**Kick-off: electrically driven vacuum gate valve for 250 mm lines**

Builders of coating plants and test chambers need to isolate a chamber from its pump without venting either. Many of their halls have mains power but no compressed air or cooling water. We will make 300 valves a year.

**Fit**
- Two CF250 ports to ISO 3669, with threaded bolt holes. The 250 mm passage must be unobstructed when open.
- The pipe is horizontal, with the drive above. Everything included, the valve may take 110 mm along the pipe, 380 mm across it and 1,000 mm in height.
- Mass up to 65 kg, for the customers' hoists.

**Duty**
- Base pressure 5e-9 mbar or better. Clean, dry gas.
- Shut, it holds one atmosphere from either side. It must open against 20 mbar.
- The body is baked at 120 °C open and 100 °C shut. Room temperature is 5 to 40 °C.
- A full stroke takes 50 s at most.

**Operation**
- 220 V, 50 Hz, single phase. One live line commands "open", another "close". The control panel must show when either end is reached.
- It stays shut when power fails.
- It can then be worked by hand without tools, with no more than 150 N. People will also force it against its ends, with 180 N.
- Seals are changed with the body left in the pipe.

**Cost and making**
- Factory cost: 3,500 euros at most.
- We are a stainless-steel machining and welding shop. We have no hardening furnace, and no budget for moulds or casting patterns.

## Design

## What the vacuum and the operator load

The gate seal will run at about 257 mm diameter. One atmosphere on it gives π/4 × 257² × 0.1 = 5.2 kN. At 20 mbar the push is 104 N. The third load is a person: 180 N on a 100 mm handwheel is 9 N·m, so I size the stops for 10 N·m.

## Getting a 270 mm gate out of the way

| Choice | Weighed | Result |
|---|---|---|
| Gate path | Swing it sideways | Bore and parked gate need 250 + 270 = 520 mm across; 380 allowed |
| | Lift it on a straight stem | 274 mm of stem stroke adds 215 mm of height, to about 1,120 mm |
| | **Lift it on folding arms** | 59 mm of stem moves the gate 274 mm |
| Pressing the seal | One plate, pushed from its guides | The guides carry the sealing force |
| | **Two plates spread apart** | They brace on both ports; the guides only guide |
| Spreaders | Balls in ramps | About 3,400 MPa on the plates, which then need hardening |
| | **Rollers in ramps** | About 350 MPa; plates stay soft |
| Hand drive | Through the gearhead | 22 × 36 = about 800 turns |
| | **Past the gearhead** | 22 turns |

The cost limit settles two of these. A 59 mm stroke needs only a short welded bellows, and bought hardened rollers spare us hardened plates.

Two 165 mm arms swing from lugs under the bonnet. Short links join them to the stem, and 129 mm links to the driver, the plate that carries the rollers. Near the shut end the arms and links straighten: the last 10 mm of driver travel takes 7.3 mm of stem, against a mean ratio of 4.6 to 1. The force is therefore available where the seal needs it.

## Squeezing the O-ring without dragging it

A positioning plate hangs in the driver and carries both gate plates. Its foot lands on the body's bottom strip, and the plates stop in line with the bore. The driver goes on by 10 mm. Sixteen pairs of 8 × 20 rollers climb ramps and spread each plate by 2 mm; the last 0.2 mm is on a 3.5° wedge.

The spread gate measures 2 × (5.2 + 2 + 11) = 36.4 mm, between seats 36.6 mm apart. The 5 mm O-ring stands 1.3 mm out of its groove, so its squeeze is (1.3 − 0.2)/5 = 22%. When pressure puts the plate on the seat, it is 26%. In travel the ring clears the seat by 2.1 − 1.3 = 0.8 mm. Play of 0.15 mm in the guide tracks and 0.2 mm between driver and plates can reduce that to 0.45 mm, or to about 0.3 mm if the gate also leans.

I estimate 4.3 kN to squeeze the ring, or 270 N per roller. Two springs, coiled for about 170 N together, pull the plates back off the seats.

## A thin body under one atmosphere

A plain 4 mm wall across 286 mm would see 6 × (0.1 × 286²/12)/4² = 256 MPa, above the yield of 304. Ribs at 91 mm pitch leave 73 mm between them, and 17 MPa there. Each rib takes 9.1 N/mm over about 298 mm: 101 N·m on a section of 18 × 25²/6 = 1,875 mm³, or 54 MPa. Plain 9 mm walls would also do, but add at least 2 kg net and 10 mm between the port faces.

## Driving, holding and overriding

A bellows seals the stem, so nothing slides through a seal. A runner in the column's slot keeps the stem and bellows from twisting. A Tr16x4 screw moves the stem, driven by a 36 rpm gearmotor through 32:48 gears. That is 36 × 32/48 × 4 = 96 mm/min, or 37 s for 59 mm.

The motor turns a jawed clutch shaft. Two sprung pins in the handwheel pass through the pinion and stand between the jaws. Backing off the centre nut lets a spring lift the wheel by 5.5 mm. The pins leave the jaws but stay in the pinion, so the wheel drives the screw through the two gears alone.

At 10 N·m the screw gets 15 N·m. With thread friction of 0.1 it pushes 15,000/(7 × 0.2) = 10.7 kN. The shut stop is a tube of 357 mm², at 30 MPa. The six M4 screws at each end of the column see 203 MPa. Forced open, the screw's 7.8 mm neck sees 224 MPa. A2-70 screws yield at 450 MPa, heat-treated 42CrMo4 above 600; the tightening, which adds to both, has yet to be set.

## Who makes what, at 300 a year

| Pieces | Material | Process and what it asks |
|---|---|---|
| Broad walls, driver, positioning plate, lugs | 304 | Laser; pin bores reamed, roller windows milled |
| Edge walls, top flange, bonnet | 304 | Milled; round inside corners |
| Ribs, bottom strip | 304 | Sawn bar, milled |
| Port flanges | 304 | Turned; seat, knife edge and threads cut after welding |
| Gate plates | 304 | Pockets milled to equal depth; holding rim turned off |
| Arms, links | 17-4PH, bought aged | Laser, reamed |
| Stem, bellows flange, column | 304 | Turned, then milled where needed |
| Bellows | 316L | Edge welded; thin lips on both neighbours |
| Linkage pins, axles, runner | CuAl10 | Turned; runs dry on stainless |
| Stem bush, lead nut | CuSn12 | Turned |
| Lead screw, clutch pins | 42CrMo4, bought heat-treated | Turned |
| Gears, clutch shaft | C45 | Turned; teeth hobbed, jaws milled |
| Foot, housing base, stop tube, handwheel, centre nut | 6061-T6 | Milled or turned |
| Covers | DC01 | Laser, folded, powder coated |

Bought: gearmotor, two 7304 B screw bearings, four dry 625 guide bearings, 32 rollers, FKM O-rings, limit switches, capacitor, fuses, connectors and fasteners.

## Building it so that the body can stay in the pipe

1. Weld the body, then face both seats and cut the sealing faces.
2. Weld bellows, stem and bellows flange together, and weld the flange into the bonnet.
3. Mount column, nut, screw with its two bearings back to back, motor, gears and handwheel.
4. Stack the gate and pin it to the arms.
5. Fit the switch box and set the switches.
6. Raise the gate fully, lower this whole head into the body, and fit 16 bonnet screws from below.

Service reverses step 6.

## Check against the brief

| Target | Verdict |
|---|---|
| CF250 ports | Met: 305 mm, 32 M8 threads on a 284 mm circle |
| Clear bore | Met by hand: at the stop, the raised foot clears the bore by 264 − 136 − 125 = 3 mm. To be tested under motor: the switch trips 1 mm of stem earlier, which leaves the gate about 2.6 mm lower and only 0.4 mm clear. Pin play can use that up, so the switch has to be set nearer the stop; its slots allow 2 mm |
| 110 mm along the pipe | Met: 100 over the handwheel, 98 over the ribs, 91 between port faces |
| 380 across, 1,000 high | Met: 342, and 907 with the centre nut backed off |
| 65 kg | Met: 55 kg |
| 5e-9 mbar; bake at 120/100 °C | To be tested; designed for 1.3e-9 mbar and 150/120 °C, with the drive outside the heating jacket |
| 5 to 40 °C room | Not shown; check the ratings of motor, capacitor and switches, with heat from the bake |
| One atmosphere, either side | To be tested for leaks; a gate plate held at its rim bends at about 1.24 × 0.1 × (128.5/11)² = 17 MPa, before its pockets and holes; 304 yields at about 200 |
| Opens against 20 mbar | To be tested; springs give 170 N against 104 N |
| 50 s | Met at rated speed: 37 s |
| 220 V, two commands | Met: 220 V motor; each command has its own pin, fuse and limit switch |
| End shown at the panel | Partly missed: a lamp lights only while its command is held. Before release, a second microswitch at each end must feed it from a constant live line; this takes a plug with one more pole, and room on the switch plate has to be worked out |
| Stays shut without power | To be tested; the screw holds if thread friction exceeds about 0.09 |
| By hand, 150 N, no tools | To be tested; I estimate up to 4.4 N·m, or 88 N |
| 180 N against the ends | To be tested at both ends; stops, column screws and screw neck hold, as worked above, if the tightening leaves room for these loads. In plain 6304 bearings, 10.7 kN would exceed the usual axial limit, about 3.9 kN each (half the static rating), even if both shared it. The screw therefore runs in a back-to-back pair of 7304 B angular contact bearings, equal in size but dearer: one alone counts 0.26 × 10.7 = 2.8 kN against a static rating of about 10 kN |
| Seals changed in the pipe | Met for the gate's and the bonnet's O-rings |
| No furnace, moulds or patterns | Met: hardened parts are bought, and we cast none |
| 3,500 euros | Not costed: parts and hours must be priced before release; short bellows, soft plates and laser-cut linkage serve it |

The model doesn't have the change due before release: it still has only one microswitch at each end.

Weak spots still open:
- There is no torque limiter. A jammed gate loads the linkage with all the motor or a hand can give. Arms, links and pins have to be worked out for the 10.7 kN, or a slipping clutch added.
- With one atmosphere on the shut gate, the rollers press on the soft plates with about 510 MPa. Soft 304 starts to yield at about 370, so they will bed in: either the plates become aged 17-4PH, or the lost squeeze is worked out and allowed for.
- The bonnet seal is rubber to air, which limits vacuum and baking; its permeation must be worked out for the customers' pumps.
- A failed bellows is replaced together with its stem and bonnet; we have yet to ask customers if that will do.

design.py (build123d, millimetres) builds the pieces and their assembly, and ends with product, the parts list, where each made piece names the folder of its shop programs. Its other words: bodies: what moves as one, the first standing still; joins: how the copies of a body hold; joints: a tree, each at 0 in the pose drawn; stops: copies that meet at the end of a range; loops: pins that close a linkage; couples: gears, screws, belts and cables; followers: pushed along until they touch; springs: their two ends; order: each copy with the way it comes from, and how far; show: about six seconds of the product at work; stands: false if it is held, hung or bolted down; mounted: what a wall, door or bench holds; part_of: the larger machine; yearly: how many are made in a year; spec: the ratings, loads, sizes and flows of such a product; harnesses: wires and cables with their ends, holds and runs, cut to length. Part 1 of 2:

FILE: design.py
"""Motor-driven ultra-high-vacuum gate valve, DN250 CF, with hand override."""
from math import acos, asin, atan2, cos, degrees, hypot, pi, radians, sin, sqrt, tan

from build123d import *


# Threads and fits
PITCH = {2: 0.4, 3: 0.5, 4: 0.7, 5: 0.8, 6: 1, 8: 1.25, 10: 1.5, 12: 1.5}
CORE = {2: 1.6, 3: 2.5, 4: 3.3, 5: 4.2, 6: 5, 8: 6.8, 10: 8.5, 12: 10.5}
CLEAR = {3: 3.4, 4: 4.5, 5: 5.5, 6: 6.6}
COUNTERBORE, CAP_SINK = {4: 8, 5: 9, 6: 11}, 6
RELIEF_D, RELIEF_W = {6: 4.4, 10: 7.8, 16: 11}, {6: 2, 10: 2.5, 16: 8}
RUN, SLIP, GAP = 0.05, 0.1, 0.2  # play of a running shaft, in a slot, and round paired pins or between layers
PRESS, DOWEL_PRESS, RING_PRESS = 0.03, 0.02, {5: 0.005, 20: 0.01}  # interference of a turned shank, a ground dowel, a bearing's ring

# Ports: CF250 to ISO 3669
FLANGE_D, BORE, FACE_TO_FACE = 305, 250, 91
RECESS_D, KNIFE_D, KNIFE_SINK, KNIFE_ANGLE, RECESS_SINK = 273.1, 267.5, 0.65, 20, 1.2
BOLT_CIRCLE, BOLTS, BOLT_DEPTH = 284, 32, 15
SPIGOT_D, SEAT_D = 270, 265  # the seat stands proud of the weld round the spigot
SEAT_PLAY = 0.2  # left between the spread gate and the seats: the O-ring is squeezed 22%, and 26% at the metal stop
AXIS_Z = FLANGE_D / 2

# Body; heights from the bore's axis
BODY_W, BODY_T, BODY_R, BODY_BELOW, BODY_ABOVE = 310, 48, 8, 146, 435
WALL, EDGE_T, BOTTOM_T = 4, 12, 10
BEVEL, WELD_ROOM = 3, 4  # the shell's seams are welded right through, and lie open inside
TRACK_W, TRACK_DEPTH, TRACK_END, TRACK_PLAY = 16.3, 8, -80, 0.5
FLARE_W, FLARE_L = 24, 25  # leads the guide bearings into the track
ROOM_W, ROOM_T = BODY_W - 2 * EDGE_T, BODY_T - 2 * WALL
RIB_H, RIB_T, RIB_FIRST, RIB_PITCH, RIBS = 18, 25, 171, 91, 3
BONNET_W, BONNET_D, BONNET_T, CORNER_R = 342, 80, 14, 6
MOUTH_W, MOUTH_R = ROOM_W + 2 * TRACK_DEPTH, 10
CORD, GROOVE_W, GROOVE_DEPTH, GROOVE_OFFSET = 3, 4, 2.3, 4.5  # static seals
BONNET_SCREWS = [(x, y) for y in (-32.5, 32.5) for x in range(-150, 151, 50)] + [(-163.5, 0), (163.5, 0)]
BONNET_DOWELS, BONNET_DOWEL_D = [(-163.5, 18), (163.5, -18)], 6
BONNET_THREAD, BONNET_DOWEL_DEPTH, BONNET_DOWEL_SINK = 9.5, 7, 11
BONNET_Z = AXIS_Z + BODY_ABOVE + BONNET_T
FOOT_Z = BONNET_Z + BONNET_T

# Gate; heights from its centre
GATE_D, EYE_D, EYE_AT = 270, 40, -102
LIFT = 182
LIFT_OPEN, OVERRUN = 264, 10  # fully open, and the driver's way past the plates' stop
GATE_T, DRIVER_T, SPREAD = 11, 10, 2
RAMP_L, WEDGE_L, WEDGE_ANGLE, CREST_R = 9, 3.5, 3.5, 30  # a ramp takes up the clearance steeply, and squeezes on its wedge
PLATE_Y = DRIVER_T / 2 + GAP
SEAT_Y = PLATE_Y + SPREAD + GATE_T + SEAT_PLAY / 2
ROLLER_D, ROLLER_L, ROLLER_CIRCLE, ROLLER_PITCH = 8, 20, 216, 20  # DIN 5402
WINDOW, WINDOW_RELIEF = (ROLLER_L + 2 * GAP, ROLLER_D + GAP), 4  # the cutter runs on past the corners
POCKET_W, POCKET_R, POCKET_DEPTH = ROLLER_L + 1, 5, ROLLER_D - PLATE_Y
NOTCH_D, NOTCH_DEPTH = 22, 5.5  # room for the lower links in the overrun
SEAL_BORE, SEAL_CORD, DOVETAIL_W, DOVETAIL_DEPTH, DOVETAIL_ANGLE, DOVETAIL_LIP_R = 252, 5, 8.5, 3.7, 60, 0.3
SEAL_R, SEAL_VENT_D = (SEAL_BORE + SEAL_CORD) / 2, 9  # the cutter's way in vents both corners of the groove
SPINE_W, SPINE_HEAD_W, SPINE_NECK, SPINE_TOP, SPINE_HOLE, SPINE_ROOM = 40, 60, 72, 87, 24, OVERRUN + 2
SPINE_FOOT = BODY_BELOW - BOTTOM_T
GATE_PINS, GATE_PIN_D, GATE_PIN_DEPTH = [(0, -60), (0, 60)], 8, 7.5
GATE_SPRINGS, GATE_THREAD = [(0, -25), (0, 25)], 7
CUP_D, CUP_BORE, CUP_RIM_D, CUP_RIM_T, CUP_H, CUP_FLOOR = 22, 19, 28, 2, 21, 1.5
POST_D, POST_H, POST_SINK = 12, GATE_T + 2 * PLATE_Y, 7
GATE_SPRING_D, GATE_SPRING_WIRE, GATE_SPRING_L = 18, 2, CUP_H - CUP_FLOOR - CUP_RIM_T
DRIVER_X, AXLES_AT = ROOM_W / 2 - 1, (-60, 90)
AXLE_D, AXLE_SHANK, AXLE_COLLAR_D, AXLE_COLLAR_T = 5, 10, 7.5, 1.5
AXLE_VENTS, VENT_D = [(s * (DRIVER_X - AXLE_SHANK - 2), y) for s in (-1, 1) for y in AXLES_AT], 5.5
AXLE_TIP = MOUTH_W / 2 - TRACK_PLAY - DRIVER_X

# Linkage
PIVOT, ARM_L, CRANK, STEM_LINK_L, LOWER_LINK_L, EAR = (-38, 430), 165, (46, 7), 30, 129, 151
ARM_T, LINK_T, LINK_W, LUG_W, LUG_T = 6, 5, 18, 24, 10
PIN_D, PIN_HEAD_D, PIN_HEAD_T, PIN_END = 10, 13, 1.5, 2.9
CLIP_D, CLIP_T, CLIP_GROOVE = 8, 1, 1.1  # DIN 6799
ARM_Y = PLATE_Y + LINK_T + GAP
END_PLAY = 0.8  # on the pins through lugs and driver, whose thick plate stays as rolled
LINK_GRIP, PIVOT_GRIP, CENTRE_GRIP = ARM_T + LINK_T + 2 * GAP, ARM_T + LUG_T + END_PLAY, DRIVER_T + 2 * LINK_T + END_PLAY

# Stem, with heights from its pin, and bellows
STEM_D, STEM_TONGUE, STEM_HEAD, STEM_TOP = 22, 11, 120, 136
STEM_SHOULDER, TONGUE_R, STEM_BORE, STEM_BORE_DEPTH, STEM_THREAD = 12, 3, 17, 66, 8.5
BELLOWS_D, BELLOWS_BORE, LIP_T, LIP_GROOVE_D, LIP_GROOVE_W = 42, 28, 0.5, 38, 2  # the bellows is welded to thin lips
HAT_D, HAT_H, HAT_BORE, HAT_MOUTH, HAT_MOUTH_L = 44.7, 39, 34, 37, 3
BONNET_BORE, WELD_RECESS_D, WELD_SINK = 41, 44, 10  # an edge weld, well clear of the bonnet's seal face
HAT_NECK_L = BONNET_T - WELD_SINK
BUSH_D, BUSH_L, BUSH_RIM_D, BUSH_RIM_T, BUSH_VENT = 26, 14, 33.5, 2, (3, 0.7)
CIRCLIP_D, CIRCLIP_T, CIRCLIP_GROOVE = 35.7, 1.5, 1.6  # DIN 472, for a bore of 34
CIRCLIP_AT = HAT_H - BUSH_L - BUSH_RIM_T - GAP - CIRCLIP_T
HAT_Z = FOOT_Z - HAT_NECK_L
BELLOWS_Z = HAT_Z + HAT_H
NUT_D, NUT_H, NUT_CIRCLE, GUIDE_BORE, STOP_RIM_D, STOP_RIM_T = 49.8, 28, 31, 50, 52, 3
STRIKER_D, STRIKER_SEAT, STRIKER_L, STRIKER_THREAD, STRIKER_TAP, STRIKER_SLOT = 10, 24, 28, 10, 11.5, 1.5
RUNNER_D, RUNNER_L, STRIKER_COLLAR_D, STRIKER_COLLAR_T = 14, 10.5, 12, 1.5
STRIKER_AT, SLOT_W = STEM_TOP + NUT_H / 2, RUNNER_D + SLIP

# Column and lead screw
FOOT_W, FOOT_T, COLUMN_D, BASE_Z = 80, 20, 69, 829
COLUMN_Z = FOOT_Z + FOOT_T
COLUMN_H = BASE_Z - COLUMN_Z
FOOT_PITCH, COLUMN_BORE, COLUMN_CIRCLE, COLUMN_THREAD, COLUMN_GRIP, COLUMN_FLAT = 62, 45, 60.5, 12, 10, 34
COLUMN_DOWEL_D, COLUMN_DOWEL_L, COLUMN_DOWEL_SINK = 4, 14, 8
BEARINGS = {625: (AXLE_D, 8.5, 16, 5), 7304: (20, 30.2, 52, 15)}  # bore, inner ring, outside, width
BEARING_BORE, _, BEARING_D, BEARING_W = BEARINGS[7304]
SCREW_D, LEAD, SCREW_TIP, SCREW_JOURNAL, GEAR_SEAT = 16, 4, -135, -0.5, 16.5  # Tr16x4, heights from the column's top
THREAD_DEPTH, THREAD_ROOT_W = 2.25, 1.45
COLLAR_D, COLLAR_T, GEAR_BORE, GEAR_H, SCREW_END = 27, 4, 12, 26, 31
GEAR_HUB_D, GEAR_POCKET_D, GEAR_NUT_AT = 30, 25, 18.5
KEY_W, KEY_L, KEY_SINK, KEYWAY, KEY_AT = 4, 12, 2.5, 1.8, 9.5  # parallel key as on 80 mm gearheads
MODULE, PINION_TEETH, GEAR_TEETH, BACKLASH, GEAR_W, PINION_W = 1.5, 32, 48, 0.1, 10, 13
SHAFT_X = -MODULE * (PINION_TEETH + GEAR_TEETH) / 2

# Gearmotor, 80 mm frame, and top housing
MOTOR_W, GEARHEAD_H, MOTOR_D, MOTOR_H, SHAFT_OFFSET = 80, 50, 79, 77, 15
MOTOR_CIRCLE, SHAFT_D, SHAFT_L, PILOT_D, PILOT_H = 94, 10, 32, 34, 3
MOTOR_X = SHAFT_X - SHAFT_OFFSET
OUTLET = Rot(Z=20) * Pos(-43, 0, -58) * Rot(X=115)  # where the cable leaves the motor
COVER_X, COVER_L, COVER_W, COVER_H, COVER_SCREW_PITCH, COVER_SCREW_Z = -28.5, 180, 86, 33, 148, 9
SHEET, COVER_PLAY, COVER_HOLE = 1, 0.2, 45
BASE_L, BASE_W = COVER_L - 2 * SHEET - 1, COVER_W - 2 * (SHEET + COVER_PLAY)
BASE_T, BASE_R, BASE_HOLE, BASE_THREAD, ACCESS_D = 14, 3, 42, 8.5, 5

# Clutch and handwheel
CLUTCH_Z, CLUTCH_D, CLUTCH_T, JOURNAL_D, JOURNAL_TOP, STUD_TOP, STUD_FLAT = BASE_Z + 4, 40, 11, 18, 45.5, 62.5, 4
CLUTCH_BORE_DEPTH, CLUTCH_KEYWAY_L, RUN_OUT_D = 30, 15, 5
SET_SCREW_Z = CLUTCH_Z + CLUTCH_T / 2
JAW_GAP, JAW_CIRCLE, JAWS = 10, 31, 4  # gaps in the clutch shaft's flange
DOG_D, DOG_HOLE, DOG_CIRCLE, DOG_BITE, DOG_GUIDE, DOG_STROKE = 5, 5.3, 33, 4, 7, 4.5
DOG_HEAD_D, DOG_HEAD_T, DOG_TAIL_D, DOG_PLUG_L = 6.5, 1.5, 4, 6
DOG_SPRING_D, DOG_SPRING_WIRE, DOG_SPRING_L = 6, 0.5, 9
DOG_L, DOG_TAIL = DOG_GUIDE + PINION_W + DOG_BITE, DOG_HEAD_T + DOG_SPRING_L - DOG_STROKE
PINION_Z = CLUTCH_Z + CLUTCH_T
WHEEL_Z = PINION_Z + PINION_W
WHEEL_D, WHEEL_H, RIM_H, RIM_R, HUB_D, HUB_FLARE_D, NECK_D, NECK_H = 100, 37, 18, 2, 53, 70, 42, 6
DISH_D, DISH_FLOOR_D, DISH_DEPTH, PLUG_THREAD = 80, 60, 13, 8
CLUTCH_SPRING_D, CLUTCH_SPRING_WIRE, CLUTCH_SPRING_L, SPRING_POCKET_D = 22, 1.4, 10, 23
WASHER_D, WASHER_T = 26, 1.5
WASHER_Z = WHEEL_Z + WHEEL_H - DISH_DEPTH
WING_L, WING_W, WING_H, WING_SLOPE = 48, 10, 16, 6
WING_THREAD, WING_BORE, KEEPER_D, KEEPER_T, KEEPER_THREAD = 7.5, 14, 12, 1, 8

# Switch box; places on its plate are (y, z) from the middle
BOX_X, BOX_Z, BOX_L, BOX_W, BOX_H, SOCKET_AT = FOOT_W / 2 + 1, 725, 200, 80, 41, (0, -35)
BOX_SCREWS = [(u, v) for u in (-30, 30) for v in (-87, 87)]
GLAND_AT, SOCKET_D, CABLE_D = (-27, 54), 12, 5.7
BOX_T, PANEL_T, PANEL_SLOT_W, PANEL_SCREWS = 2, 4, 12, [(0, -79), (0, 79)]
PANEL_L, PANEL_W = BOX_L - 2 * BOX_T - 1, BOX_W - 2 * BOX_T - 1
STANDOFF_L = BOX_H - BOX_T - PANEL_T
SWITCH_L, SWITCH_W, SWITCH_T, SWITCH_AT = 20, 10, 6.4, (-8, 5.5)  # from the lever's hinge
SWITCH_HOLES, SWITCH_TABS, SWITCH_TAB_END = [(-12.75, 8), (-3.25, 8)], {"COM": 0, "NO": -8, "NC": -16}, 14
LEVER_L, LEVER_W, LEVER_T, LEVER_ANGLE, LEVER_REACH, LEVER_SPARE = 20, 3.6, 0.4, 18, 16, 1.5  # spare: travel left at the stop
SETTING_SLOT, NUT_BAR = (4, 6), (18, 8)  # each switch is set, 2 either way, to trip 1 before the stop
INSULATOR, INSULATOR_T = (26, 18), 1
STRIP_AT, STRIP_PITCH, CAPACITOR_AT, EARTH_AT, RING_T = (22, 12), 10, (20, -86), (-29, 14), 0.8
FUSE_AT, FUSE_PITCH, FUSE_L, STUD_AT, LOCK_T = (-27, -55), 10, 28, (-24, -74), 0.5
TIES = {"inlet": (-4, -61), "low": (-28, -16), "high": (-17, 34), "top": (-14, 70), "side": (22, -19), "cores": (26, 44)}
TIE_HOLE, TIE_SPAN = 4, 8
STRIP_SCREWS = [(STRIP_AT[0] + s * STRIP_PITCH / 2, STRIP_AT[1]) for s in (-1, 1)]

UP = (Align.CENTER, Align.CENTER, Align.MIN)
DOWN = (Align.CENTER, Align.CENTER, Align.MAX)


def circle_of(d, n, start=0, at=(0, 0)):
    """n places on a circle of diameter d."""
    angles = [radians(start + 360 * i / n) for i in range(n)]
    return [(at[0] + d / 2 * cos(a), at[1] + d / 2 * sin(a)) for a in angles]


def linkage(lift):
    """The arm's angle, its tip, its crank pin and the stem pin's height, for a lift of the driver."""
    dx, dz = -PIVOT[0], lift + EAR - PIVOT[1]
    reach = hypot(dx, dz)
    a = atan2(dz, dx) + acos((ARM_L**2 + reach**2 - LOWER_LINK_L**2) / (2 * ARM_L * reach))
    tip, crank = [(PIVOT[0] + u * cos(a) - v * sin(a), PIVOT[1] + u * sin(a) + v * cos(a)) for u, v in ((ARM_L, 0), CRANK)]
    return degrees(a), tip, crank, crank[1] + sqrt(STEM_LINK_L**2 - crank[0] ** 2)


ARM_ANGLE, TIP_AT, CRANK_AT, STEM_AT = linkage(LIFT)
STEM_Z = AXIS_Z + STEM_AT
STEM_SHUT, STEM_OPEN = (linkage(lift)[3] - STEM_AT for lift in (-OVERRUN, LIFT_OPEN))
STROKE = STEM_OPEN - STEM_SHUT
SLOT_Z, SLOT_L = STEM_Z + STRIKER_AT + (STEM_SHUT + STEM_OPEN) / 2, STROKE + RUNNER_D + 2
STOP_TUBE_L = round(STEM_Z + STEM_TOP + STEM_SHUT - COLUMN_Z, 2)
GUIDE_L = round(STOP_TUBE_L + STROKE + NUT_H, 2)
BELLOWS_L = STEM_Z + STEM_HEAD - BELLOWS_Z
ARM_HOLES = [(0, 0), (ARM_L, 0), CRANK]
PORT_BOLTS = circle_of(BOLT_CIRCLE, BOLTS, 180 / BOLTS)
ROLLERS = [at for at in circle_of(ROLLER_CIRCLE, 360 // ROLLER_PITCH, ROLLER_PITCH / 2, (0, OVERRUN))
           if abs(at[0]) > SPINE_W / 2]  # concentric with the seal when shut
JAW_GAPS = circle_of(JAW_CIRCLE, JAWS, 180 / JAWS)
DOGS = circle_of(DOG_CIRCLE, 2, 180 / JAWS + degrees(asin((JAW_GAP - DOG_D) / DOG_CIRCLE)))  # each against a jaw
COLUMN_DOWELS = circle_of(COLUMN_CIRCLE, 2, 60)
NUT_SCREWS = circle_of(NUT_CIRCLE, 4, 45)
COLUMN_SCREWS = circle_of(COLUMN_CIRCLE, 6, 30)
FOOT_SCREWS = circle_of(FOOT_PITCH * sqrt(2), 4, 45)
MOTOR_SCREWS = circle_of(MOTOR_CIRCLE, 4, 45, (MOTOR_X, 0))
SWITCHES = [Pos(0, SLOT_Z - BOX_Z) * Rot(Z=a) * Pos(LEVER_REACH, (STROKE + STRIKER_D + LEVER_T) / 2 + LEVER_SPARE) for a in (0, 180)]
SWITCH_SCREWS = [tuple((s * Pos(*h)).position)[:2] for s in SWITCHES for h in SWITCH_HOLES]


def tapped(d, depth):
    """A blind thread, with its core hole, at the current places."""
    Hole(d / 2, depth)
    Hole(CORE[d] / 2, depth + 1.5 * PITCH[d])


def steps(start, *lengths):
    """A stepped round along z, from start through each (diameter, end)."""
    for d, end in lengths:
        with Locations((0, 0, (start + end) / 2)):
            Cylinder(d / 2, abs(end - start))
        start = end


def rim(builder, end):
    """The largest circle at the top (-1) or the bottom (0) of a round piece."""
    return builder.edges().filter_by(GeomType.CIRCLE).group_by(Axis.Z)[end].sort_by(SortBy.RADIUS)[-1]


# ---------------------------------------------------------------- body

def make_broad_wall():
    with BuildPart() as p:
        with BuildSketch():
            with Locations((0, (BODY_ABOVE - BODY_BELOW) / 2)):
                Rectangle(ROOM_W, BODY_ABOVE + BODY_BELOW)
            Circle((SPIGOT_D + GAP) / 2, mode=Mode.SUBTRACT)
        extrude(amount=WALL)
    return p.part


def track():
    half = [(TRACK_END, TRACK_W / 2), (BODY_ABOVE - FLARE_L, TRACK_W / 2), (BODY_ABOVE, FLARE_W / 2), (BODY_ABOVE + TRACK_W / 2, FLARE_W / 2)]
    with BuildSketch() as s:
        Polygon(*[(x, -y) for x, y in half], *reversed(half), align=None)
        with Locations((TRACK_END, 0)):
            Circle(TRACK_W / 2)
    return s.sketch


def make_edge_wall():
    """Lies along x with its inner face, which has the guide track, at z = 0."""
    with BuildPart() as p:
        with Locations(((BODY_ABOVE - BODY_BELOW) / 2, 0)):
            Box(BODY_ABOVE + BODY_BELOW, BODY_T, EDGE_T, align=DOWN)
        fillet(p.edges().filter_by(Axis.X).group_by(Axis.Z)[0], BODY_R)
        chamfer(p.edges().filter_by(Axis.X).group_by(Axis.Z)[-1], BEVEL)
        extrude(track(), -TRACK_DEPTH, mode=Mode.SUBTRACT)
    return p.part


def make_bottom_strip():
    """Its rim is as thin as the walls, so that the weld leaves no crevice."""
    with BuildPart() as p:
        with Locations((0, 0, -BOTTOM_T / 2)):
            Box(ROOM_W, ROOM_T, WALL, align=UP)
        chamfer(p.edges().group_by(Axis.Z)[0], BEVEL)
        Box(ROOM_W - 2 * WELD_ROOM, ROOM_T - 2 * WELD_ROOM, BOTTOM_T)
    return p.part


def make_rib():
    with BuildPart() as p:
        Box(BODY_W, RIB_T, RIB_H)
        fillet(p.edges().filter_by(Axis.Z).group_by(Axis.Y)[0], CORNER_R)
    return p.part


def make_port_flange():
    """CF250 face at z = 0; the spigot's end is the gate's seat."""
    back, weld, seat = (y - FACE_TO_FACE / 2 for y in (BODY_T / 2, ROOM_T / 2, SEAT_Y))
    with BuildPart() as p:
        steps(0, (FLANGE_D, back), (SPIGOT_D, weld), (SEAT_D, seat))
        chamfer(rim(p, -1), 1)
        Hole(BORE / 2)
        with BuildSketch(Plane.XZ):
            Polygon(*knife_recess(), align=None)
        revolve(axis=Axis.Z, mode=Mode.SUBTRACT)
        with Locations(*PORT_BOLTS):
            tapped(8, BOLT_DEPTH)
    return p.part


def knife_recess():
    root = KNIFE_SINK + (RECESS_D - KNIFE_D) / 2 * tan(radians(KNIFE_ANGLE))
    return [(BORE / 2, 0), (BORE / 2, -RECESS_SINK), (KNIFE_D / 2 - 0.1, -RECESS_SINK),
            (KNIFE_D / 2, -KNIFE_SINK), (RECESS_D / 2, -root), (RECESS_D / 2, 0)]


def mouth(grow=0):
    """Width, depth and corner radius of the top flange's mouth, grown all round."""
    return MOUTH_W + 2 * grow, ROOM_T + 2 * grow, MOUTH_R + grow


def make_top_flange():
    with BuildPart() as p:
        with BuildSketch():
            RectangleRounded(BONNET_W, BONNET_D, CORNER_R)
            RectangleRounded(*mouth(), mode=Mode.SUBTRACT)
        extrude(amount=-BONNET_T)
        with BuildSketch():
            RectangleRounded(*mouth(GROOVE_OFFSET + GROOVE_W / 2))
            RectangleRounded(*mouth(GROOVE_OFFSET - GROOVE_W / 2), mode=Mode.SUBTRACT)
        extrude(amount=-GROOVE_DEPTH, mode=Mode.SUBTRACT)
        with Locations(Pos(Z=-BONNET_T) * Rot(X=180)), Locations(*BONNET_SCREWS):
            CounterBoreHole(CLEAR[6] / 2, COUNTERBORE[6] / 2, CAP_SINK)
        with Locations(*BONNET_DOWELS):
            Hole((BONNET_DOWEL_D - DOWEL_PRESS) / 2, BONNET_DOWEL_SINK)
    return p.part


def make_bonnet():
    with BuildPart() as p:
        with BuildSketch():
            RectangleRounded(BONNET_W, BONNET_D, CORNER_R)
        extrude(amount=-BONNET_T)
        with Locations(Pos(Z=-BONNET_T) * Rot(X=180)):
            CounterBoreHole(BONNET_BORE / 2, WELD_RECESS_D / 2, WELD_SINK)
        with Locations(*FOOT_SCREWS):
            Hole(6 / 2)
        with Locations((0, 0, -BONNET_T)):
            with Locations(*BONNET_SCREWS):
                tapped(6, BONNET_THREAD)
            with Locations(*BONNET_DOWELS):
                Hole((BONNET_DOWEL_D + 2 * GAP) / 2, BONNET_DOWEL_DEPTH)
    return p.part


# ---------------------------------------------------------------- linkage

def make_lug():
    with BuildPart() as p:
        with BuildSketch():
            Rectangle(LUG_W, BONNET_Z - AXIS_Z - PIVOT[1], align=(Align.CENTER, Align.MIN))
            Circle(LUG_W / 2)
        extrude(amount=LUG_T)
        Hole(PIN_D / 2)
    return p.part


def make_arm():
    with BuildPart() as p:
        with BuildSketch():
            Polygon(*ARM_HOLES, align=None)
            offset(amount=LINK_W / 2)
        extrude(amount=ARM_T)
        with Locations(*ARM_HOLES):
            Hole(PIN_D / 2)
    return p.part


def link(length):
    with BuildPart() as p:
        with BuildSketch():
            SlotCenterPoint((length / 2, 0), (length, 0), LINK_W)
        extrude(amount=LINK_T)
        with Locations((0, 0), (length, 0)):
            Hole(PIN_D / 2)
    return p.part


def make_stem_link():
    return link(STEM_LINK_L)


def make_lower_link():
    return link(LOWER_LINK_L)


def pin(grip):
    """Aluminium bronze, which runs dry on stainless without galling."""
    with BuildPart() as p:
        steps(-PIN_HEAD_T, (PIN_HEAD_D, 0), (PIN_D - RUN, grip), (CLIP_D, grip + CLIP_GROOVE), (PIN_D - RUN, grip + PIN_END))
        chamfer(rim(p, -1), 0.5)
    return p.part


def make_link_pin():
    return pin(LINK_GRIP)


def make_pivot_pin():
    return pin(PIVOT_GRIP)


def make_centre_pin():
    return pin(CENTRE_GRIP)


# ---------------------------------------------------------------- gate

def driver_outline():
    """A fork round the positioning plate, whose head hangs in the window at the top of the slot."""
    low, high = AXLES_AT
    half = [(55, -112), (104, low - 12), (DRIVER_X, low - 12), (DRIVER_X, low + 12), (126, low + 12), (126, high - 12),
            (DRIVER_X, high - 12), (DRIVER_X, high + 12), (50, 135), (12, EAR + 11)]
    with BuildSketch() as s:
        Polygon(*half, *[(-x, y) for x, y in reversed(half)], align=None)
        fillet(s.vertices(), 5)
        with Locations((0, SPINE_NECK)):
            Rectangle(SPINE_W + 3 * GAP, GATE_D, align=(Align.CENTER, Align.MAX), mode=Mode.SUBTRACT)
            RectangleRounded(SPINE_HEAD_W + 6, SPINE_TOP - SPINE_NECK + SPINE_ROOM, 2.5, align=(Align.CENTER, Align.MIN), mode=Mode.SUBTRACT)
        with Locations((-58, 7), (58, 7)):
            RectangleRounded(32, 130, 10, mode=Mode.SUBTRACT)
    return s.sketch


def window():
    """Holds a pair of rollers."""
    with BuildSketch() as s:
        Rectangle(*WINDOW)
        with GridLocations(WINDOW[0] - WINDOW_RELIEF, 0, 2, 1):
            SlotCenterToCenter(WINDOW[1], WINDOW_RELIEF, rotation=90)
    return s.sketch


def make_driver():
    with BuildPart() as p:
        extrude(driver_outline(), DRIVER_T / 2, both=True)
        with BuildSketch(), Locations(*ROLLERS):
            add(window())
        extrude(amount=DRIVER_T, both=True, mode=Mode.SUBTRACT)
        with Locations((0, EAR)):
            Hole(PIN_D / 2)
        with Locations(*[Pos(s * DRIVER_X, y) * Rot(Y=90) for s in (-1, 1) for y in AXLES_AT]):
            Hole(AXLE_D / 2, AXLE_SHANK + 1)
        with Locations(*AXLE_VENTS):
            Hole(VENT_D / 2)
    return p.part


def make_axle():
    """Carries a guide bearing; its tip guides the driver on the track's floor."""
    with BuildPart() as p:
        steps(-AXLE_SHANK, (AXLE_D + PRESS, 0), (AXLE_COLLAR_D, AXLE_COLLAR_T), (AXLE_D + RING_PRESS[AXLE_D], AXLE_TIP))
        chamfer([rim(p, 0), rim(p, -1)], 0.5)
    return p.part


def spine_outline():
    with BuildSketch() as s:
        with Locations((0, SPINE_TOP)):
            Rectangle(SPINE_W, GATE_D, align=(Align.CENTER, Align.MAX))
            RectangleRounded(SPINE_HEAD_W, SPINE_TOP - SPINE_NECK, 2, align=(Align.CENTER, Align.MAX))
        Circle(SPINE_FOOT, mode=Mode.INTERSECT)
    return s.sketch


def make_positioning_plate():
    """Carries both plates; its foot lands on the bottom strip and halts them in line with the bore."""
    with BuildPart() as p:
        extrude(spine_outline(), DRIVER_T / 2, both=True)
        with Locations(*GATE_PINS):
            Hole((GATE_PIN_D - DOWEL_PRESS) / 2)
        with Locations(*GATE_SPRINGS):
            Hole(SPINE_HOLE / 2)
    return p.part


def ramp():
    """The centre line (y, z) of a pocket, from its level land over wedge and slope to its deep end."""
    with BuildLine() as line:
        wedge = FilletPolyline((-SPINE_ROOM, SPREAD), (-RAMP_L, SPREAD), (WEDGE_L - RAMP_L, SPREAD - WEDGE_L * tan(radians(WEDGE_ANGLE))), radius=CREST_R)
        TangentArc(wedge @ 1, (0, 0), tangent=wedge % 1)
    return line.wire()


def gate_plate():
    """A disc with the rollers' pockets in its inner face, at z = 0."""
    path = Plane.YZ * ramp()
    ends = [Plane(path @ end, x_dir=(1, 0, 0), z_dir=way * (path % end)) for end, way in ((0, -1), (1, 1))]
    with BuildPart() as pocket:
        with BuildSketch(ends[0]):
            SlotCenterToCenter(POCKET_W, 2 * POCKET_R)
        sweep(path=path)
        for end in ends:
            with BuildSketch(end):
                SlotCenterToCenter(POCKET_W, 2 * POCKET_R)
                split(bisect_by=Plane.ZX)
            revolve(axis=Axis(end.origin, end.x_dir), revolution_arc=180)
    with BuildPart() as p:
        Cylinder(GATE_D / 2, GATE_T, align=DOWN)
        with Locations(*[(x, y, POCKET_R - POCKET_DEPTH) for x, y in ROLLERS]):
            add(pocket.part, mode=Mode.SUBTRACT)
        with Locations(*GATE_PINS):
            Hole((GATE_PIN_D + GAP) / 2, GATE_PIN_DEPTH)
        with Locations((0, EAR - OVERRUN)):
            Hole(NOTCH_D / 2, NOTCH_DEPTH)
    return p.part


def dovetail():
    """The section (r, z) of the O-ring's groove, with rounded lips."""
    with BuildSketch() as s:
        Trapezoid(DOVETAIL_W, DOVETAIL_DEPTH, DOVETAIL_ANGLE, rotation=180, align=(Align.CENTER, Align.MAX))
        Rectangle(DOVETAIL_W, 1, align=(Align.CENTER, Align.MAX))
        fillet(s.vertices().sort_by_distance((0, 0, 0))[:2], DOVETAIL_LIP_R)
    return Pos(SEAL_R, -GATE_T) * s.sketch


def make_sealing_plate():
    with BuildPart() as p:
        add(gate_plate())
        with Locations(*GATE_SPRINGS):
            tapped(5, GATE_THREAD)
        revolve(Plane.XZ * dovetail(), Axis.Z, mode=Mode.SUBTRACT)
        with Locations((SEAL_R, 0, -GATE_T)):
            Hole(SEAL_VENT_D / 2, DOVETAIL_DEPTH)
    return p.part


def make_support_plate():
    with BuildPart() as p:
        add(gate_plate())
        with Locations((0, EYE_AT)):
            Hole(EYE_D / 2)
        with Locations(Pos(Z=-GATE_T) * Rot(Y=180)), Locations(*GATE_SPRINGS):
            CounterBoreHole(CUP_D / 2, CUP_RIM_D / 2, CUP_RIM_T)
    return p.part


def make_spring_cup():
    with BuildPart() as p:
        steps(0, (CUP_RIM_D - 2 * GAP, -CUP_RIM_T), (CUP_D - GAP, -CUP_H))
        CounterBoreHole((POST_D + 1) / 2, CUP_BORE / 2, CUP_H - CUP_FLOOR)
    return p.part


def make_spring_post():
    with BuildPart() as p:
        steps(0, (GATE_SPRING_D, -CUP_RIM_T), (POST_D, -POST_H))
        CounterBoreHole(CLEAR[5] / 2, COUNTERBORE[5] / 2, POST_SINK)
    return p.part


def tube(d, bore, length):
    with BuildPart() as p:
        Cylinder(d / 2, length, align=UP)
        Hole(bore / 2)
    return p.part


def make_gate_spring():
    return tube(GATE_SPRING_D, GATE_SPRING_D - 2 * GATE_SPRING_WIRE, GATE_SPRING_L)


# ---------------------------------------------------------------- stem

def make_stem():
    with BuildPart() as p:
        steps(-STEM_TONGUE, (STEM_D - RUN, STEM_HEAD), (BELLOWS_D, STEM_HEAD + LIP_T),
              (LIP_GROOVE_D, STEM_HEAD + LIP_T + LIP_GROOVE_W), (BELLOWS_D, STEM_TOP))
        with BuildSketch(Plane.YZ), Locations((0, STEM_SHOULDER)), GridLocations(DRIVER_T + STEM_D, 0, 2, 1):
            RectangleRounded(STEM_D, STEM_HEAD, TONGUE_R, align=(Align.CENTER, Align.MAX))
        extrude(amount=STEM_D, both=True, mode=Mode.SUBTRACT)
        with Locations(Rot(X=90)):
            Hole(PIN_D / 2)
        with Locations((0, 0, STEM_TOP)):
            Hole(STEM_BORE / 2, STEM_BORE_DEPTH)
            with Locations(*NUT_SCREWS):
                tapped(4, STEM_THREAD)
    return p.part


def make_bellows():
    return tube(BELLOWS_D, BELLOWS_BORE, BELLOWS_L)


def make_bellows_flange():
    """Its neck passes through the bonnet and is welded on the vacuum side."""
    with BuildPart() as p:
        steps(0, (BONNET_BORE - RUN, HAT_NECK_L), (HAT_D, HAT_H - LIP_T - LIP_GROOVE_W), (LIP_GROOVE_D, HAT_H - LIP_T), (BELLOWS_D, HAT_H))
        Hole(BUSH_D / 2)
        Hole(HAT_BORE / 2, HAT_H - BUSH_L)
        Hole(HAT_MOUTH / 2, HAT_MOUTH_L)
        with Locations((0, 0, CIRCLIP_AT)):
            Cylinder(CIRCLIP_D / 2, CIRCLIP_GROOVE, align=UP, mode=Mode.SUBTRACT)
    return p.part


def keyway(width, reach, length):
    """A slot beside the z axis, toward +x, cut that length each way from z = 0."""
    Box(reach, width, 2 * length, align=(Align.MIN, Align.CENTER, Align.CENTER), mode=Mode.SUBTRACT)


def make_stem_bush():
    with BuildPart() as p:
        steps(-BUSH_RIM_T, (BUSH_RIM_D, 0), (BUSH_D - RUN, BUSH_L))
        chamfer(rim(p, -1), 0.5)
        Hole(STEM_D / 2)
        keyway(BUSH_VENT[0], STEM_D / 2 + BUSH_VENT[1], BUSH_L)  # vents the bellows
    return p.part


def thread_turn(crest_d, way):
    """One turn of a right-hand trapezoidal groove, cut outward (1) or inward (-1) from the crest."""
    root, depth = crest_d / 2 + way * THREAD_DEPTH, THREAD_DEPTH + 0.3
    narrow, wide = THREAD_ROOT_W / 2, THREAD_ROOT_W / 2 + depth * tan(radians(15))
    with BuildPart() as p:
        with BuildLine():
            Helix(LEAD, LEAD, root)
        with BuildSketch(Plane.XZ):
            Polygon((root, -narrow), (root, narrow), (root - way * depth, wide), (root - way * depth, -wide), align=None)
        sweep(is_frenet=True)
    return p.part


def make_lead_nut():
    groove = thread_turn(SCREW_D - LEAD, 1)
    with BuildPart() as p:
        Cylinder(NUT_D / 2, NUT_H)
        Hole((SCREW_D - LEAD) / 2)
        for z in range(-NUT_H // 2 - LEAD, NUT_H // 2 + 1, LEAD):
            add(Pos(Z=z) * groove, mode=Mode.SUBTRACT)
        with Locations(*NUT_SCREWS):
            Hole(CLEAR[4] / 2)
        with Locations(Pos(STRIKER_SEAT, 0) * Rot(Y=90)):
            tapped(6, STRIKER_TAP)
            Cylinder((RUNNER_D + 1) / 2, 2, align=UP, mode=Mode.SUBTRACT)
    return p.part


def make_striker():
    """Carries the runner behind its collar, and presses the switches."""
    collar = RUNNER_L + GAP
    with BuildPart() as p:
        steps(-STRIKER_THREAD, (6, -RELIEF_W[6]), (RELIEF_D[6], 0), (STRIKER_D - RUN, collar),
              (STRIKER_COLLAR_D, collar + STRIKER_COLLAR_T), (STRIKER_D, STRIKER_L))
        chamfer([rim(p, 0), rim(p, -1)], 0.5)
        with Locations((0, 0, STRIKER_L)):
            Box(STRIKER_D, STRIKER_SLOT, STRIKER_SLOT, align=DOWN, mode=Mode.SUBTRACT)
    return p.part


def make_runner():
    """Rolls in the column's slot and keeps stem and bellows from twisting."""
    return tube(RUNNER_D, STRIKER_D, RUNNER_L)


# ---------------------------------------------------------------- drive

def make_foot():
    with BuildPart() as p:
        with BuildSketch():
            RectangleRounded(FOOT_W, FOOT_W, CORNER_R)
        extrude(amount=-FOOT_T)
        Hole(COLUMN_BORE / 2)
        with Locations(*FOOT_SCREWS):
            CounterBoreHole(CLEAR[6] / 2, COUNTERBORE[6] / 2, CAP_SINK)
        with Locations(Pos(Z=-FOOT_T) * Rot(X=180)), Locations(*COLUMN_SCREWS):
            CounterBoreHole(CLEAR[4] / 2, COUNTERBORE[4] / 2, FOOT_T - COLUMN_GRIP)
    return p.part


def make_stop_tube():
    """Its rim lies between foot and column; the lead nut lands on it when the valve is shut."""
    with BuildPart() as p:
        steps(0, (STOP_RIM_D - GAP, STOP_RIM_T - GAP), (NUT_D, STOP_TUBE_L))
        Hole(COLUMN_BORE / 2)
    return p.part


def make_column():
    """Guides the lead nut, which meets the end of its bore when the valve is open."""
    with BuildPart() as p:
        Cylinder(COLUMN_D / 2, COLUMN_H, align=UP)
        Hole(GUIDE_BORE / 2, GUIDE_L)
        Hole(STOP_RIM_D / 2, STOP_RIM_T)
        with Locations((0, 0, COLUMN_H)):
            CounterBoreHole(COLUMN_BORE / 2, BEARING_D / 2, 2 * BEARING_W)
        with Locations((0, 0, 0), (0, 0, COLUMN_H)), Locations(*COLUMN_SCREWS):
            tapped(4, COLUMN_THREAD)
        with Locations((0, 0, COLUMN_H)), Locations(*COLUMN_DOWELS):
            Hole((COLUMN_DOWEL_D - DOWEL_PRESS) / 2, COLUMN_DOWEL_SINK + 1)
        flat = Plane.YZ.offset(COLUMN_FLAT)
        split(bisect_by=flat, keep=Keep.BOTTOM)
        with BuildSketch(flat), Locations((0, SLOT_Z - COLUMN_Z)):
            SlotOverall(SLOT_L, SLOT_W, rotation=90)
        extrude(amount=-COLUMN_FLAT, mode=Mode.SUBTRACT)
        with Locations(flat), Locations(*[(u, BOX_Z - COLUMN_Z + v) for u, v in PANEL_SCREWS]):
            Hole(4 / 2, COLUMN_FLAT)
    return p.part


def key_seat(shaft_d):
    """A round-ended seat for a parallel key on the +x side of a shaft."""
    with BuildPart() as p:
        with BuildSketch(Plane.YZ.offset(shaft_d / 2)), Locations((0, KEY_AT)):
            SlotOverall(KEY_L, KEY_W, rotation=90)
        extrude(amount=-KEY_SINK)
    return p.part


def make_lead_screw():
    collar, groove = -2 * BEARING_W - COLLAR_T, thread_turn(SCREW_D, -1)
    with BuildPart() as p:
        steps(SCREW_TIP, (SCREW_D, collar - RELIEF_W[16]), (RELIEF_D[16], collar), (COLLAR_D, -2 * BEARING_W),
              (BEARING_BORE + RING_PRESS[BEARING_BORE], SCREW_JOURNAL), (GEAR_BORE, GEAR_SEAT), (RELIEF_D[10], GEAR_SEAT + RELIEF_W[10]), (10, SCREW_END))
        chamfer(rim(p, 0), 2.5)
        chamfer(rim(p, -1), 1)
        add(key_seat(GEAR_BORE), mode=Mode.SUBTRACT)
        for z in range(SCREW_TIP - LEAD, collar - RELIEF_W[16] + 1, LEAD):
            add(Pos(Z=z) * groove, mode=Mode.SUBTRACT)
    return p.part


def toothed(teeth):
    """Outline of an involute spur gear, 20 degrees, with a tooth on +x."""
    pitch = MODULE * teeth / 2
    base, root, tip = pitch * cos(radians(20)), pitch - 1.25 * MODULE, pitch + MODULE

    def flank(r, side):
        a = acos(min(1, base / r))
        half = (pi * MODULE / 2 - BACKLASH) / (2 * pitch) + tan(radians(20)) - radians(20) - tan(a) + a
        return r * cos(half), side * r * sin(half)

    radii = (max(base, root), pitch, tip)
    with BuildSketch() as tooth:
        with BuildLine():
            low, high = [ThreePointArc(*[flank(r, side) for r in radii]) for side in (-1, 1)]
            Line(low @ 1, high @ 1)
            Polyline(low @ 0, flank(root - 1, -1), flank(root - 1, 1), high @ 0)
        make_face()
    with BuildSketch() as s:
        Circle(root)
        with PolarLocations(0, teeth):
            add(tooth.sketch)
    return s.sketch


def make_gear():
    with BuildPart() as p:
        Cylinder(GEAR_HUB_D / 2, GEAR_H, align=UP)
        extrude(Pos(Z=GEAR_H) * toothed(GEAR_TEETH), -GEAR_W)
        with Locations((0, 0, GEAR_H)):
            CounterBoreHole(GEAR_BORE / 2, GEAR_POCKET_D / 2, GEAR_H - GEAR_NUT_AT)
        keyway(KEY_W, GEAR_BORE / 2 + KEYWAY, GEAR_H)
    return p.part


def make_pinion():
    with BuildPart() as p:
        extrude(toothed(PINION_TEETH), PINION_W)
        Hole(JOURNAL_D / 2)
        with Locations(*DOGS):
            Hole(DOG_HOLE / 2)
    return p.part


def make_clutch_shaft():
    """Keyed on the gearmotor; pinion and handwheel run on it, and the wheel's sprung pins drop between its jaws."""
    with BuildPart() as p:
        steps(0, (CLUTCH_D, CLUTCH_T), (JOURNAL_D - RUN, JOURNAL_TOP), (RELIEF_D[10], JOURNAL_TOP + RELIEF_W[10]), (10, STUD_TOP))
        chamfer(rim(p, -1), 1)
        Hole(SHAFT_D / 2, CLUTCH_BORE_DEPTH)
        keyway(KEY_W, SHAFT_D / 2 + KEYWAY, CLUTCH_KEYWAY_L)
        with Locations(Pos(JOURNAL_D / 2, 0, CLUTCH_KEYWAY_L) * Rot(Y=90)):  # the blind keyway runs out in it
            Hole(RUN_OUT_D / 2, JOURNAL_D / 2)
        with BuildSketch(), PolarLocations(CLUTCH_D / 2, JAWS, 180 / JAWS):
            SlotCenterToCenter(CLUTCH_D - JAW_CIRCLE, JAW_GAP)
        extrude(amount=CLUTCH_T, mode=Mode.SUBTRACT)
        with Locations((0, 0, STUD_TOP)):
            tapped(4, KEEPER_THREAD)
        with Locations(Pos(CLUTCH_D / 2, 0, CLUTCH_T / 2) * Rot(Y=90)):
            Hole(4 / 2, CLUTCH_D / 2)
        with Locations((STUD_FLAT, 0, JOURNAL_TOP)):
            Box(JOURNAL_D, JOURNAL_D, STUD_TOP, align=(Align.MIN, Align.CENTER, Align.MIN), mode=Mode.SUBTRACT)
    return p.part


def make_handwheel():
    under, floor = WHEEL_H - RIM_H, WHEEL_H - DISH_DEPTH
    with BuildPart() as p:
        with BuildSketch(Plane.XZ) as s:
            with BuildLine():
                line = Polyline((HUB_FLARE_D / 2, under), (WHEEL_D / 2, under), (WHEEL_D / 2, WHEEL_H), (DISH_D / 2, WHEEL_H),
                                (DISH_FLOOR_D / 2, floor), (0, floor), (0, 0), (NECK_D / 2, 0), (NECK_D / 2, NECK_H), (HUB_D / 2, NECK_H))
                RadiusArc(line @ 1, line @ 0, RIM_H)
            make_face()
            fillet(s.vertices().group_by(Axis.X)[-1], RIM_R)
        revolve(axis=Axis.Z)
        Hole(JOURNAL_D / 2)
        Hole(SPRING_POCKET_D / 2, CLUTCH_SPRING_L)
        with Locations((0, 0, floor)), Locations(*DOGS):
            CounterBoreHole(DOG_D / 2, CORE[8] / 2, floor - DOG_GUIDE)
            Hole(8 / 2, PLUG_THREAD)
    return p.part


def make_clutch_pin():
    """Hangs by its head in the handwheel, and gives way when it lands on a jaw."""
    with BuildPart() as p:
        steps(-DOG_L, (DOG_D - RUN, 0), (DOG_HEAD_D, DOG_HEAD_T), (DOG_TAIL_D, DOG_TAIL))
        chamfer([rim(p, 0), rim(p, -1)], 0.5)
    return p.part


def make_pin_spring():
    return tube(DOG_SPRING_D, DOG_SPRING_D - 2 * DOG_SPRING_WIRE, DOG_SPRING_L)


def make_clutch_spring():
    return tube(CLUTCH_SPRING_D, CLUTCH_SPRING_D - 2 * CLUTCH_SPRING_WIRE, CLUTCH_SPRING_L)


def make_tab_washer():
    """Sits on the stud's flat, above the thread's relief, so that the turning handwheel can't drag the centre nut."""
    with BuildSketch() as hole:
        Circle(10 / 2 + GAP)
        split(bisect_by=Plane.YZ.offset(STUD_FLAT + GAP), keep=Keep.BOTTOM)
    with BuildPart() as p:
        Cylinder(WASHER_D / 2, WASHER_T, align=UP)
        extrude(hole.sketch, WASHER_T, mode=Mode.SUBTRACT)
    return p.part


def wing_outline():
    with BuildSketch() as s:
        Circle(WASHER_D / 2)
        SlotOverall(WING_L, WING_W)
        fillet(s.vertices().filter_by(lambda v: abs(v.X) < WASHER_D / 2 and abs(v.Y) > 1), 6)
    return s.sketch


def make_centre_nut():
    """Backed off, the floor of its bore meets the keeper washer on the stud."""
    with BuildPart() as p:
        extrude(wing_outline(), 2 * WING_H)
        split(bisect_by=Plane(Pos(Z=WING_H) * Rot(Y=-WING_SLOPE)), keep=Keep.BOTTOM)
        Hole(10 / 2)
        with Locations((0, 0, WING_H)):
            Hole(WING_BORE / 2, WING_H - WING_THREAD)
    return p.part


def make_housing_base():
    """The gearhead's pilot and the column's dowels set the gears' centres."""
    with BuildPart() as p:
        with BuildSketch(), Locations((COVER_X, 0)):
            RectangleRounded(BASE_L, BASE_W, BASE_R)
        extrude(amount=BASE_T)
        Hole(BASE_HOLE / 2)
        with Locations((SHAFT_X, 0, BASE_T)):
            CounterBoreHole(PILOT_D / 2, BASE_HOLE / 2, BASE_T - PILOT_H)
        with Locations(*COLUMN_DOWELS):
            Hole((COLUMN_DOWEL_D + SLIP) / 2)
        with Locations(Pos(SHAFT_X, BASE_W / 2, SET_SCREW_Z - BASE_Z) * Rot(X=-90)):  # the way to the set screw
            Hole(ACCESS_D / 2, BASE_W / 2)
        with Locations(*MOTOR_SCREWS):
            Hole(5 / 2)
        with Locations((0, 0, BASE_T)), Locations(*COLUMN_SCREWS):
            CounterBoreHole(CLEAR[4] / 2, COUNTERBORE[4] / 2, BASE_T - COLUMN_GRIP)
        with Locations(*cover_screws(BASE_W)):
            tapped(4, BASE_THREAD)
    return p.part


def cover_screws(width):
    """Two places in front and two behind, on faces that width apart, with z pointing outward."""
    return [Pos(COVER_X + a * COVER_SCREW_PITCH / 2, b * width / 2, COVER_SCREW_Z) * Rot(X=-90 * b) for b in (-1, 1) for a in (-1, 1)]


def tray(length, width, height, t):
    """A folded box, open toward +z; its long sides lap over the edges of its ends."""
    bend = 2 * t
    with BuildPart() as p:
        for plane, span, run, lap in ((Plane.YZ, width, length, bend), (Plane.XZ, length, width, t - GAP)):
            with BuildSketch(plane):
                RectangleRounded(span, 2 * height, bend, align=(Align.CENTER, Align.MIN))
                with Locations((0, t)):
                    RectangleRounded(span - 2 * t, 2 * height, t, align=(Align.CENTER, Align.MIN), mode=Mode.SUBTRACT)
                Rectangle(span, 2 * height, mode=Mode.INTERSECT)
            extrude(amount=run / 2 - bend, both=True)
            with BuildSketch(plane), Locations((0, height)), GridLocations(span - t, 0, 2, 1):
                Rectangle(t, height - bend - t / 2, align=(Align.CENTER, Align.MAX))
            extrude(amount=run / 2 - bend + lap, both=True)
    return p.part


def make_top_cover():
    with BuildPart() as p:
        add(tray(COVER_L, COVER_W, COVER_H, SHEET))
        with Locations((COVER_X - SHAFT_X, 0)):
            Hole(COVER_HOLE / 2)
        with Locations(Pos(Z=COVER_H - COVER_SCREW_Z) * Rot(X=90)), GridLocations(COVER_SCREW_PITCH, 0, 2, 1):
            Hole(CLEAR[4] / 2)
    return p.part


def make_switch_cover():
    with BuildPart() as p:
        add(tray(BOX_L, BOX_W, BOX_H, BOX_T))
        with Locations(*[(v, u) for u, v in BOX_SCREWS]):
            Hole(CLEAR[3] / 2)
        with Locations(SOCKET_AT[::-1]):
            Hole(SOCKET_D / 2 + GAP)
        with Locations(STUD_AT[::-1]):
            Hole(4 / 2)
    return p.part


def panel_outline():
    with BuildSketch() as s:
        RectangleRounded(PANEL_W, PANEL_L, 2)
        with Locations((0, SLOT_Z - BOX_Z)):
            SlotCenterToCenter(STROKE, PANEL_SLOT_W, rotation=90, mode=Mode.SUBTRACT)
        with Locations(*SWITCH_SCREWS):
            SlotOverall(*SETTING_SLOT[::-1], rotation=90, mode=Mode.SUBTRACT)
        with Locations(*TIES.values()), GridLocations(TIE_SPAN, 0, 2, 1):
            Circle(TIE_HOLE / 2, mode=Mode.SUBTRACT)
    return s.sketch


PANEL_THREADS = {3: BOX_SCREWS + STRIP_SCREWS + [CAPACITOR_AT, FUSE_AT], 4: [EARTH_AT], 12: [GLAND_AT]}


def make_switch_plate():
    with BuildPart() as p:
        extrude(panel_outline(), -PANEL_T)
        with Locations(*PANEL_SCREWS):
            CounterSinkHole(CLEAR[4] / 2, 9 / 2, counter_sink_angle=90)
        for d, places in PANEL_THREADS.items():
            with Locations(*places):
                Hole(d / 2)
    return p.part


def make_nut_bar():
    """Lies behind the switch plate's slots and takes a switch's screws."""
    with BuildPart() as p:
        with BuildSketch(), Locations((Vector(SWITCH_HOLES[0]) + Vector(SWITCH_HOLES[1])) / 2):
            RectangleRounded(*NUT_BAR, 2)
        extrude(amount=-PANEL_T)
        with Locations(*SWITCH_HOLES):
            Hole(2 / 2)
    return p.part


def make_insulator():
    """Lies under a switch and reaches 4 past its live tabs."""
    with BuildPart() as p:
        with BuildSketch(), Locations((SWITCH_AT[0], SWITCH_AT[1] - SWITCH_W / 2)):
            RectangleRounded(*INSULATOR, 2, align=(Align.CENTER, Align.MIN))
        extrude(amount=INSULATOR_T)
        with Locations(*SWITCH_HOLES):
            Hole(2 / 2 + SLIP)
    return p.part


# ---------------------------------------------------------------- bought parts

def hex_socket(z, across, depth):
    with BuildPart() as p:
        with BuildSketch(Plane.XY.offset(z)):
            RegularPolygon(across / 2, 6, major_radius=False)
        extrude(amount=-depth)
    return p.part


def make_cap_screw(d, length):
    head, key = {4: (7, 3), 5: (8.5, 4), 6: (10, 5)}[d]
    with BuildPart() as p:
        steps(-length, (d, 0), (head, d))
        add(hex_socket(d, key, 0.55 * d), mode=Mode.SUBTRACT)
    return p.part


def make_vented_screw():
    with BuildPart() as p:
        add(make_cap_screw(5, 20))
        Hole(0.6)
    return p.part


def make_pan_screw(d, length):
    head, high = {2: (4, 1.6), 3: (5.6, 2.4), 4: (8, 3.1)}[d]
    with BuildPart() as p:
        steps(-length, (d, 0), (head, high))
        fillet(rim(p, -1), high / 2)
        with Locations(Pos(Z=high), Pos(Z=high) * Rot(Z=90)):
            Box(d, d / 5, high, mode=Mode.SUBTRACT)
    return p.part

def make_plate_screw():
    with BuildPart() as p:
        Cone(2, 4.48, 2.48, align=DOWN)
        Cylinder(2, 16, align=DOWN)
        add(hex_socket(0, 2.5, 1.8), mode=Mode.SUBTRACT)
    return p.part


def make_set_screw(d, length):
    with BuildPart() as p:
        Cylinder(d / 2, length, align=DOWN)
        chamfer(rim(p, 0), d / 8)
        add(hex_socket(0, d / 2, 2), mode=Mode.SUBTRACT)
    return p.part


def make_keeper_screw():
    with BuildPart() as p:
        steps(-8, (4, 0), (7.6, 2.2))
        fillet(rim(p, -1), 1.9)
        add(hex_socket(2.2, 2.5, 1.3), mode=Mode.SUBTRACT)
    return p.part


def make_keeper_washer():
    return tube(KEEPER_D, 4.3, KEEPER_T)


def make_nut(d, across, high):
    with BuildPart() as p:
        add(hex_socket(high, across, high))
        Hole(d / 2)
    return p.part


def make_gear_nut():
    with BuildPart() as p:
        add(make_nut(10, 16, 8.4))
        add(tube(15, 10, 11.4))
    return p.part


def make_lock_washer():
    return tube(9, 4.3, LOCK_T)


def make_circlip():
    with BuildPart() as p:
        add(tube(CIRCLIP_D, 29, CIRCLIP_T))
        keyway(8, CIRCLIP_D, CIRCLIP_T)
    return p.part


def make_dowel(d, length):
    with BuildPart() as p:
        Cylinder(d / 2, length, align=UP)
        chamfer([rim(p, 0), rim(p, -1)], d / 10)
    return p.part


def make_inner_ring(size):
    bore, race, _, width = BEARINGS[size]
    return tube(race, bore, width)


def make_outer_ring(size):
    _, race, outside, width = BEARINGS[size]
    return tube(outside, race + SLIP, width)


def make_spacer():
    return tube(8, CLEAR[4], BOX_X - COLUMN_FLAT)


def make_e_clip():
    with BuildPart() as p:
        add(tube(2 * CLIP_D, CLIP_D, CLIP_T))
        keyway(7, CLIP_D, CLIP_T)
    return p.part


def make_key():
    with BuildPart() as p:
        with BuildSketch(Plane.YZ):
            SlotOverall(KEY_L, KEY_W, rotation=90)
        extrude(amount=KEY_W)
    return p.part


def make_roller():
    with BuildPart() as p:
        Cylinder(ROLLER_D / 2, ROLLER_L, rotation=(0, 90, 0))
        chamfer(p.edges().filter_by(GeomType.CIRCLE), 0.3)
    return p.part


def make_o_ring(bore, cord):
    with BuildPart() as p:
        Torus((bore + cord) / 2, cord / 2)
    return p.part


def make_bonnet_seal():
    """A round O-ring as it lies in the top flange's groove."""
    with BuildSketch() as path:
        RectangleRounded(*mouth(GROOVE_OFFSET))
    wire = path.sketch.wire()
    with BuildPart() as p:
        with BuildSketch(Plane(wire @ 0, z_dir=wire % 0)):
            Circle(CORD / 2)
        sweep(path=wire)
    return p.part
